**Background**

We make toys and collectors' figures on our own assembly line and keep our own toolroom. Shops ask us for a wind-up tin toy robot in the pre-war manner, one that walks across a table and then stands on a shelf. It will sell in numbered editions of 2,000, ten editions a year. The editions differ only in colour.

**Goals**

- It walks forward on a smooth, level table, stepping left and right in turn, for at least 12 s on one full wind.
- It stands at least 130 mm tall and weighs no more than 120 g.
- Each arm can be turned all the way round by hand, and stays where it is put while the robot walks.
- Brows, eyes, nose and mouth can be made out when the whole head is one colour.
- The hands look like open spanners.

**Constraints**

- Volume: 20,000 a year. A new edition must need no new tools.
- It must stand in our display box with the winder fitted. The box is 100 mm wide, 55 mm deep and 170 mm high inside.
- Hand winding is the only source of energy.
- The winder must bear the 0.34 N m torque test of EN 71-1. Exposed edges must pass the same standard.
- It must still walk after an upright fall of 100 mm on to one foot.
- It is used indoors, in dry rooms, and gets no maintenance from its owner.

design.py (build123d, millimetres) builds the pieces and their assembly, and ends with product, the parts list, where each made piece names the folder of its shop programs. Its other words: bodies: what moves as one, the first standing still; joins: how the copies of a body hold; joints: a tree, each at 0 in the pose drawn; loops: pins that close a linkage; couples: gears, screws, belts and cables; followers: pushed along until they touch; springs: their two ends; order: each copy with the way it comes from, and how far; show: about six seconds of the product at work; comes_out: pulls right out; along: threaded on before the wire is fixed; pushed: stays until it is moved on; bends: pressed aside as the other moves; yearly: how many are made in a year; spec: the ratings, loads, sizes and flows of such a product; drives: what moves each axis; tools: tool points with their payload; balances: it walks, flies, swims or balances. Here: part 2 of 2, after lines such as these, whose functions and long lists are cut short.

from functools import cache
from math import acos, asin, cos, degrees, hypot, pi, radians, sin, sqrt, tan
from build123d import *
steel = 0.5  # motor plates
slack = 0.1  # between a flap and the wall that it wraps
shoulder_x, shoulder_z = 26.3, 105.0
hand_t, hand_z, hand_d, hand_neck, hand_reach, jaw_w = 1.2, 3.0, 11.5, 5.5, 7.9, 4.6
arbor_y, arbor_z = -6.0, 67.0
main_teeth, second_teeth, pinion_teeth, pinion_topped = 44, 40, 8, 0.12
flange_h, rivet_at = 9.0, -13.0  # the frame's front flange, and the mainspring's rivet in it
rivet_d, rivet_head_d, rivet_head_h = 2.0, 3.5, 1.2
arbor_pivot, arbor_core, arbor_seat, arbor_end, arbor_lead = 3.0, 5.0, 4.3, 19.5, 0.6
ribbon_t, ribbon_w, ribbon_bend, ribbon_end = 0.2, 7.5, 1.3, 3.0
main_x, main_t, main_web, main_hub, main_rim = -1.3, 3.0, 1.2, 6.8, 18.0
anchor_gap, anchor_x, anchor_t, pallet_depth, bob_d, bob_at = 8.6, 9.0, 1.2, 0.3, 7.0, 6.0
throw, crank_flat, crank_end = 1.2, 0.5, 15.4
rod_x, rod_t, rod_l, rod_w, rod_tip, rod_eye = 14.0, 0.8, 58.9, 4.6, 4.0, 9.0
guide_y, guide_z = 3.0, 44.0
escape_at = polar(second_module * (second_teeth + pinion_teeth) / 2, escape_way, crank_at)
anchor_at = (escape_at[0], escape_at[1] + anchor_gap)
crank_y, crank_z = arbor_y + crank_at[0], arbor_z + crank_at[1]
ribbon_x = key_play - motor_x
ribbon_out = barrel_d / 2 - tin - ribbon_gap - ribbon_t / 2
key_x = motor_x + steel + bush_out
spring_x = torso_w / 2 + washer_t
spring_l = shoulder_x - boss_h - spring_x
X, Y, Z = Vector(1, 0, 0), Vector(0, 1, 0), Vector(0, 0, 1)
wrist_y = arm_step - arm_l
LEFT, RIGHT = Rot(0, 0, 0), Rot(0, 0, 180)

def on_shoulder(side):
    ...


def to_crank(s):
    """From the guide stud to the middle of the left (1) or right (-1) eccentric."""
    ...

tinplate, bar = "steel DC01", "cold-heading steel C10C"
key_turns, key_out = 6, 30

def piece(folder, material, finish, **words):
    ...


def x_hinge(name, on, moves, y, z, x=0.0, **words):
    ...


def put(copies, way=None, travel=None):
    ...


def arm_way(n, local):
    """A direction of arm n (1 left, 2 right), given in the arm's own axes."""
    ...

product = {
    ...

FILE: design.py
    "pieces": {
        "Torso": piece("torso", tinplate, "#b9803f paint", set=True),
        "Back": piece("back", tinplate, "#b9803f paint"),
        "Floor": piece("floor", tinplate, "#5e3323 paint"),
        "Shoulder cap": piece("shoulder_cap", tinplate, "#c8641e paint", set=True),
        "Neck": piece("neck", tinplate, "#45191a paint"),
        "Head": piece("head", tinplate, "#6a2c20 paint", set=True),
        "Head back": piece("head_back", tinplate, "#6a2c20 paint", set=True),
        "Ear": piece("ear", tinplate, "#c05a24 paint", set=True),
        "Leg": piece("leg", tinplate, "#5c2622 paint", set=True),
        "Leg cover": piece("leg_cover", tinplate, "#5e3323 paint", set=True),
        "Foot": piece("foot", tinplate, "#bd6024 paint", set=True),
        "Sole": piece("sole", tinplate, "#bd6024 paint"),
        "Shoulder rod": piece("shoulder_rod", bar, "nickel", set=True),
        "Washer": {"bought": "ISO7089 M2"},
        "Rod washer": {"bought": "plain washer M1.6, 1.7 x 4 x 0.3", "material": "steel", "finish": "zinc steel"},
        "Shoulder spring": piece("shoulder_spring", "stainless steel 304", "stainless steel"),
        "Arm cover": piece("arm_cover", tinplate, "#bd5e28 paint"),
        "Arm shell": piece("arm_shell", tinplate, "#bd5e28 paint", set=True),
        "Hand": piece("hand", tinplate, "nickel", set=True),
        "Key": piece("key", "structural steel S355", "zinc steel"),
        "Motor frame": piece("motor_frame", tinplate, "zinc steel", set=True),
        "Motor cover": piece("motor_cover", tinplate, "zinc steel", set=True),
        "Motor base": piece("motor_base", tinplate, "zinc steel"),
        "Barrel": piece("barrel", tinplate, "tin", set=True),
        "Mainspring": piece("mainspring", "spring steel", "blackened steel", flexible=True),
        "Rivet": {"bought": f"RIVET {rivet_d:g}x{steel + ribbon_t:g}"},
        "Arbor": piece("arbor", bar, "zinc steel"),
        "Main wheel": piece("main_wheel", "acetal (POM)", "white plastic"),
        "Ratchet": piece("ratchet", "spring steel", "blackened steel", flexible=True),
        "Arbor bush": piece("arbor_bush", "acetal (POM)", "white plastic"),
        "Crankshaft": piece("crankshaft", "bolt steel 23MnB4", "steel"),
        "Second wheel": piece("second_wheel", "PA6", "white plastic"),
        "Eccentric": piece("eccentric", "acetal (POM)", "white plastic"),
        "Escape shaft": piece("escape_shaft", bar, "steel"),
        "Escape wheel": piece("escape_wheel", "PA6", "white plastic"),
        "Anchor": piece("anchor", tinplate, "zinc steel"),
        "Anchor stud": piece("anchor_stud", "brass C260", "brass", set=True),
        "Walking rod": piece("walking_rod", tinplate, "zinc steel"),
        "Guide stud": piece("guide_stud", "brass C260", "brass", set=True),
    },
    "bodies": {
        "body": ["Torso-1"],
        "left arm": ["Arm cover-1", "Arm shell-1", "Hand-1"],
        "right arm": ["Arm cover-2", "Arm shell-2", "Hand-2"],
        "arbor": ["Arbor-1", "Ratchet-1", "Arbor bush-1"],
        "key": ["Key-1"],
        "main wheel": ["Main wheel-1"],
        "crankshaft": ["Crankshaft-1", "Second wheel-1", "Eccentric-1", "Eccentric-2"],
        "escape shaft": ["Escape shaft-1", "Escape wheel-1"],
        "anchor": ["Anchor-1"],
        "left rod": ["Walking rod-1"],
        "right rod": ["Walking rod-2"],
    },
    "joins": [
        ["Torso-1", "Floor-1", "stake"], ["Torso-1", "Back-1", "stake"], ["Shoulder cap-1", "Torso-1", "stake"],
        ["Head-1", "Head back-1", "stake"], ["Head back-1", "Shoulder cap-1", "stake"], ["Head back-1", "Neck-1", "stake"],
        *[[f"{a}-{n}", f"{b}-{n}", "stake"] for n in (1, 2) for a, b in
          (("Leg", "Leg cover"), ("Leg", "Foot"), ("Leg cover", "Foot"), ("Foot", "Sole"), ("Arm shell", "Arm cover"), ("Hand", "Arm shell"))],
        *[[f"{a}-{n}", b, "stake"] for n in (1, 2) for a, b in (("Ear", "Head-1"), ("Leg", "Floor-1"), ("Leg cover", "Floor-1"),
                                                                ("Guide stud", "Motor base-1"))],
        ["Motor frame-1", "Motor cover-1", "stake"], ["Barrel-1", "Motor frame-1", "stake"], ["Anchor stud-1", "Motor frame-1", "stake"],
        ["Anchor stud-1", "Motor cover-1", "stake"],
        *[[a, b, "stake"] for a in ("Motor frame-1", "Motor cover-1") for b in ("Motor base-1", "Floor-1", "Back-1")],
        ["Arbor-1", "Ratchet-1", "press"], ["Arbor-1", "Arbor bush-1", "press"], ["Escape shaft-1", "Escape wheel-1", "press"],
        *[["Crankshaft-1", wheel, "press"] for wheel in ("Second wheel-1", "Eccentric-1", "Eccentric-2")],
    ],
    "joints": [
        x_hinge("left shoulder", "body", "left arm", 0, shoulder_z, shoulder_x,
                holds_by=["Shoulder spring-1", "Arm cover-1"], after={"key": key_out}),
        x_hinge("right shoulder", "body", "right arm", 0, shoulder_z, -shoulder_x, holds_by=["Shoulder spring-2", "Arm cover-2"]),
        x_hinge("run", "body", "main wheel", arbor_y, arbor_z, main_x),
        # The six turns count against the frame, and the ratchet lets the key turn one way only
        x_hinge("wind", "main wheel", "arbor", arbor_y, arbor_z, main_x, range=[-360 * key_turns, 0], holds_by=["Ratchet-1", "Main wheel-1"]),
        {"name": "key", "type": "slide", "on": "arbor", "moves": "key", "at": [key_x, arbor_y, arbor_z], "axis": [1, 0, 0],
         "range": [0, key_out], "comes_out": True},
        x_hinge("crank", "body", "crankshaft", crank_y, crank_z),
        x_hinge("escape", "body", "escape shaft", arbor_y + escape_at[0], arbor_z + escape_at[1]),
        # It has no stops: the escape wheel's teeth throw it to and fro within this range
        x_hinge("anchor", "body", "anchor", arbor_y + anchor_at[0], arbor_z + anchor_at[1], anchor_x + anchor_t / 2, range=[-12, 12]),
        x_hinge("left rod", "crankshaft", "left rod", crank_y + throw, crank_z, rod_x),
        x_hinge("right rod", "crankshaft", "right rod", crank_y - throw, crank_z, -rod_x),
    ],
    "loops": [{"between": [rod, "body"], "type": "slot", "at": [s * rod_x, guide_y, guide_z], "axis": [1, 0, 0], "along": list(to_crank(s))}
              for rod, s in (("left rod", 1), ("right rod", -1))],
    "couples": [
        {"follows": "crank", "drive": "run", "ratio": -main_teeth / pinion_teeth, "between": ["Second wheel-1", "Main wheel-1"]},
        {"follows": "escape", "drive": "crank", "ratio": -second_teeth / pinion_teeth, "between": ["Escape wheel-1", "Second wheel-1"]},
    ],
    "followers": [{"joint": "anchor", "between": ["Anchor-1", "Escape wheel-1"], "pushed": True}],
    "balances": True,  # it walks: each rod in turn lifts its side off the floor
    "bends": [["Ratchet-1", "Main wheel-1"]],
    # The arms are set by hand. The clockwork has no controller; rated is half way through the walk, peak and speed fully wound
    "drives": [{"joint": "run", "by": ["Mainspring-1", "Main wheel-1"], "rated": 0.035, "peak": 0.06, "speed": 144}],
    "tools": [{"on": f"Hand-{n}", "at": list((on_shoulder(side) * Pos(0, wrist_y - hand_reach, hand_z + hand_t / 2)).position), "payload_kg": 0}
              for n, side in ((1, LEFT), (2, RIGHT))],  # the wrenches carry nothing
    "springs": [
        {"copy": "Mainspring-1", "from": ["body", [ribbon_x + ribbon_w / 2, arbor_y - ribbon_out, arbor_z + rivet_at - ribbon_end]],
         "to": ["arbor", [ribbon_x + ribbon_w / 2, arbor_y - arbor_core / 2 + slack, arbor_z]]},
        *[{"copy": f"Shoulder spring-{n}", "from": ["body", [s * spring_x, 0, shoulder_z]], "to": [arm, [s * (spring_x + spring_l), 0, shoulder_z]]}
          for n, s, arm in ((1, 1, "left arm"), (2, -1, "right arm"))],
    ],
    "order": [
        put("Motor frame-1"),
        put("Anchor stud-1", X, 20),
        {"group": "barrel", "steps": [put("Barrel-1"), put("Mainspring-1", -X, 10)]}, put("@barrel", X, 30), put("Rivet-1", -Y, 10),
        put("Arbor-1", X, 25), put("Main wheel-1", X, 25), put("Ratchet-1", X, 25), put("Arbor bush-1", X, 25),
        {"group": "second", "steps": [put("Crankshaft-1"), put("Second wheel-1", X, 20)]}, put("@second", X, 35),
        {"group": "escape", "steps": [put("Escape shaft-1"), put("Escape wheel-1", X, 12)]}, put("@escape", X, 30),
        put("Anchor-1", X, 10), put("Motor cover-1", X, 20), put("Eccentric-1", X, 10), put("Eccentric-2", -X, 10), put("Motor base-1", -Z, 10),
        put("Walking rod-1", X, 10), put("Guide stud-1", X, 10), put("Walking rod-2", -X, 10), put("Guide stud-2", -X, 10),
        put("Floor-1", -Z, 55),
        *[step for n, s in ((1, 1), (2, -1)) for step in (
            {"group": f"leg {n}", "steps": [put(f"Leg-{n}"), put(f"Leg cover-{n}", -s * X, 8), put(f"Foot-{n}", -Z, 8), put(f"Sole-{n}", -Z, 8)]},
            put(f"@leg {n}", -Z, 55))],
        {"group": "head", "steps": [put("Head-1"), put("Ear-1", X, 6), put("Ear-2", -X, 6),
                                    put("Head back-1", Y, 30), put("Neck-1", -Z, 10), put("Shoulder cap-1", -Z, 10)]},
        put("Torso-1", Z, 40), put("@head", Z, 8), put("Back-1", Y, 8),
        {"group": "rod", "steps": [put("Shoulder rod-1"), put("Arm cover-2", X, 60), put("Shoulder spring-2", X, 60), put("Washer-2", X, 60)]},
        put("@rod", -X, 55), put("Washer-1", X, 10), put("Shoulder spring-1", X, 10), put("Arm cover-1", X, 10), put("Rod washer-1", X, 10),
        *[step for n in (1, 2) for step in (
            {"group": f"arm {n}", "steps": [put(f"Arm shell-{n}"), put(f"Hand-{n}", arm_way(n, -Y), 10)]},
            put(f"@arm {n}", arm_way(n, Z), 10))],
        put("Key-1", X, 30),
    ],
    "show": [
        {"move": {"left shoulder": 30, "right shoulder": -70}, "seconds": 1},
        {"move": {"wind": -1080}, "seconds": 1.2},
        {"move": {"run": 360}, "seconds": 3, "steady": True},
        {"move": {"left shoulder": 0, "right shoulder": 0}, "seconds": 1},
    ],
    "spec": {
        "size": [None, None, 150],
        "grams": 89,
        # The torque test of EN 71-1. The solid ribbon is the stop, as in all such toys; key, arbor, rivet and frame bear it
        "loads": [{"joint": "wind", "newton_metres": 0.34}],
    },
}
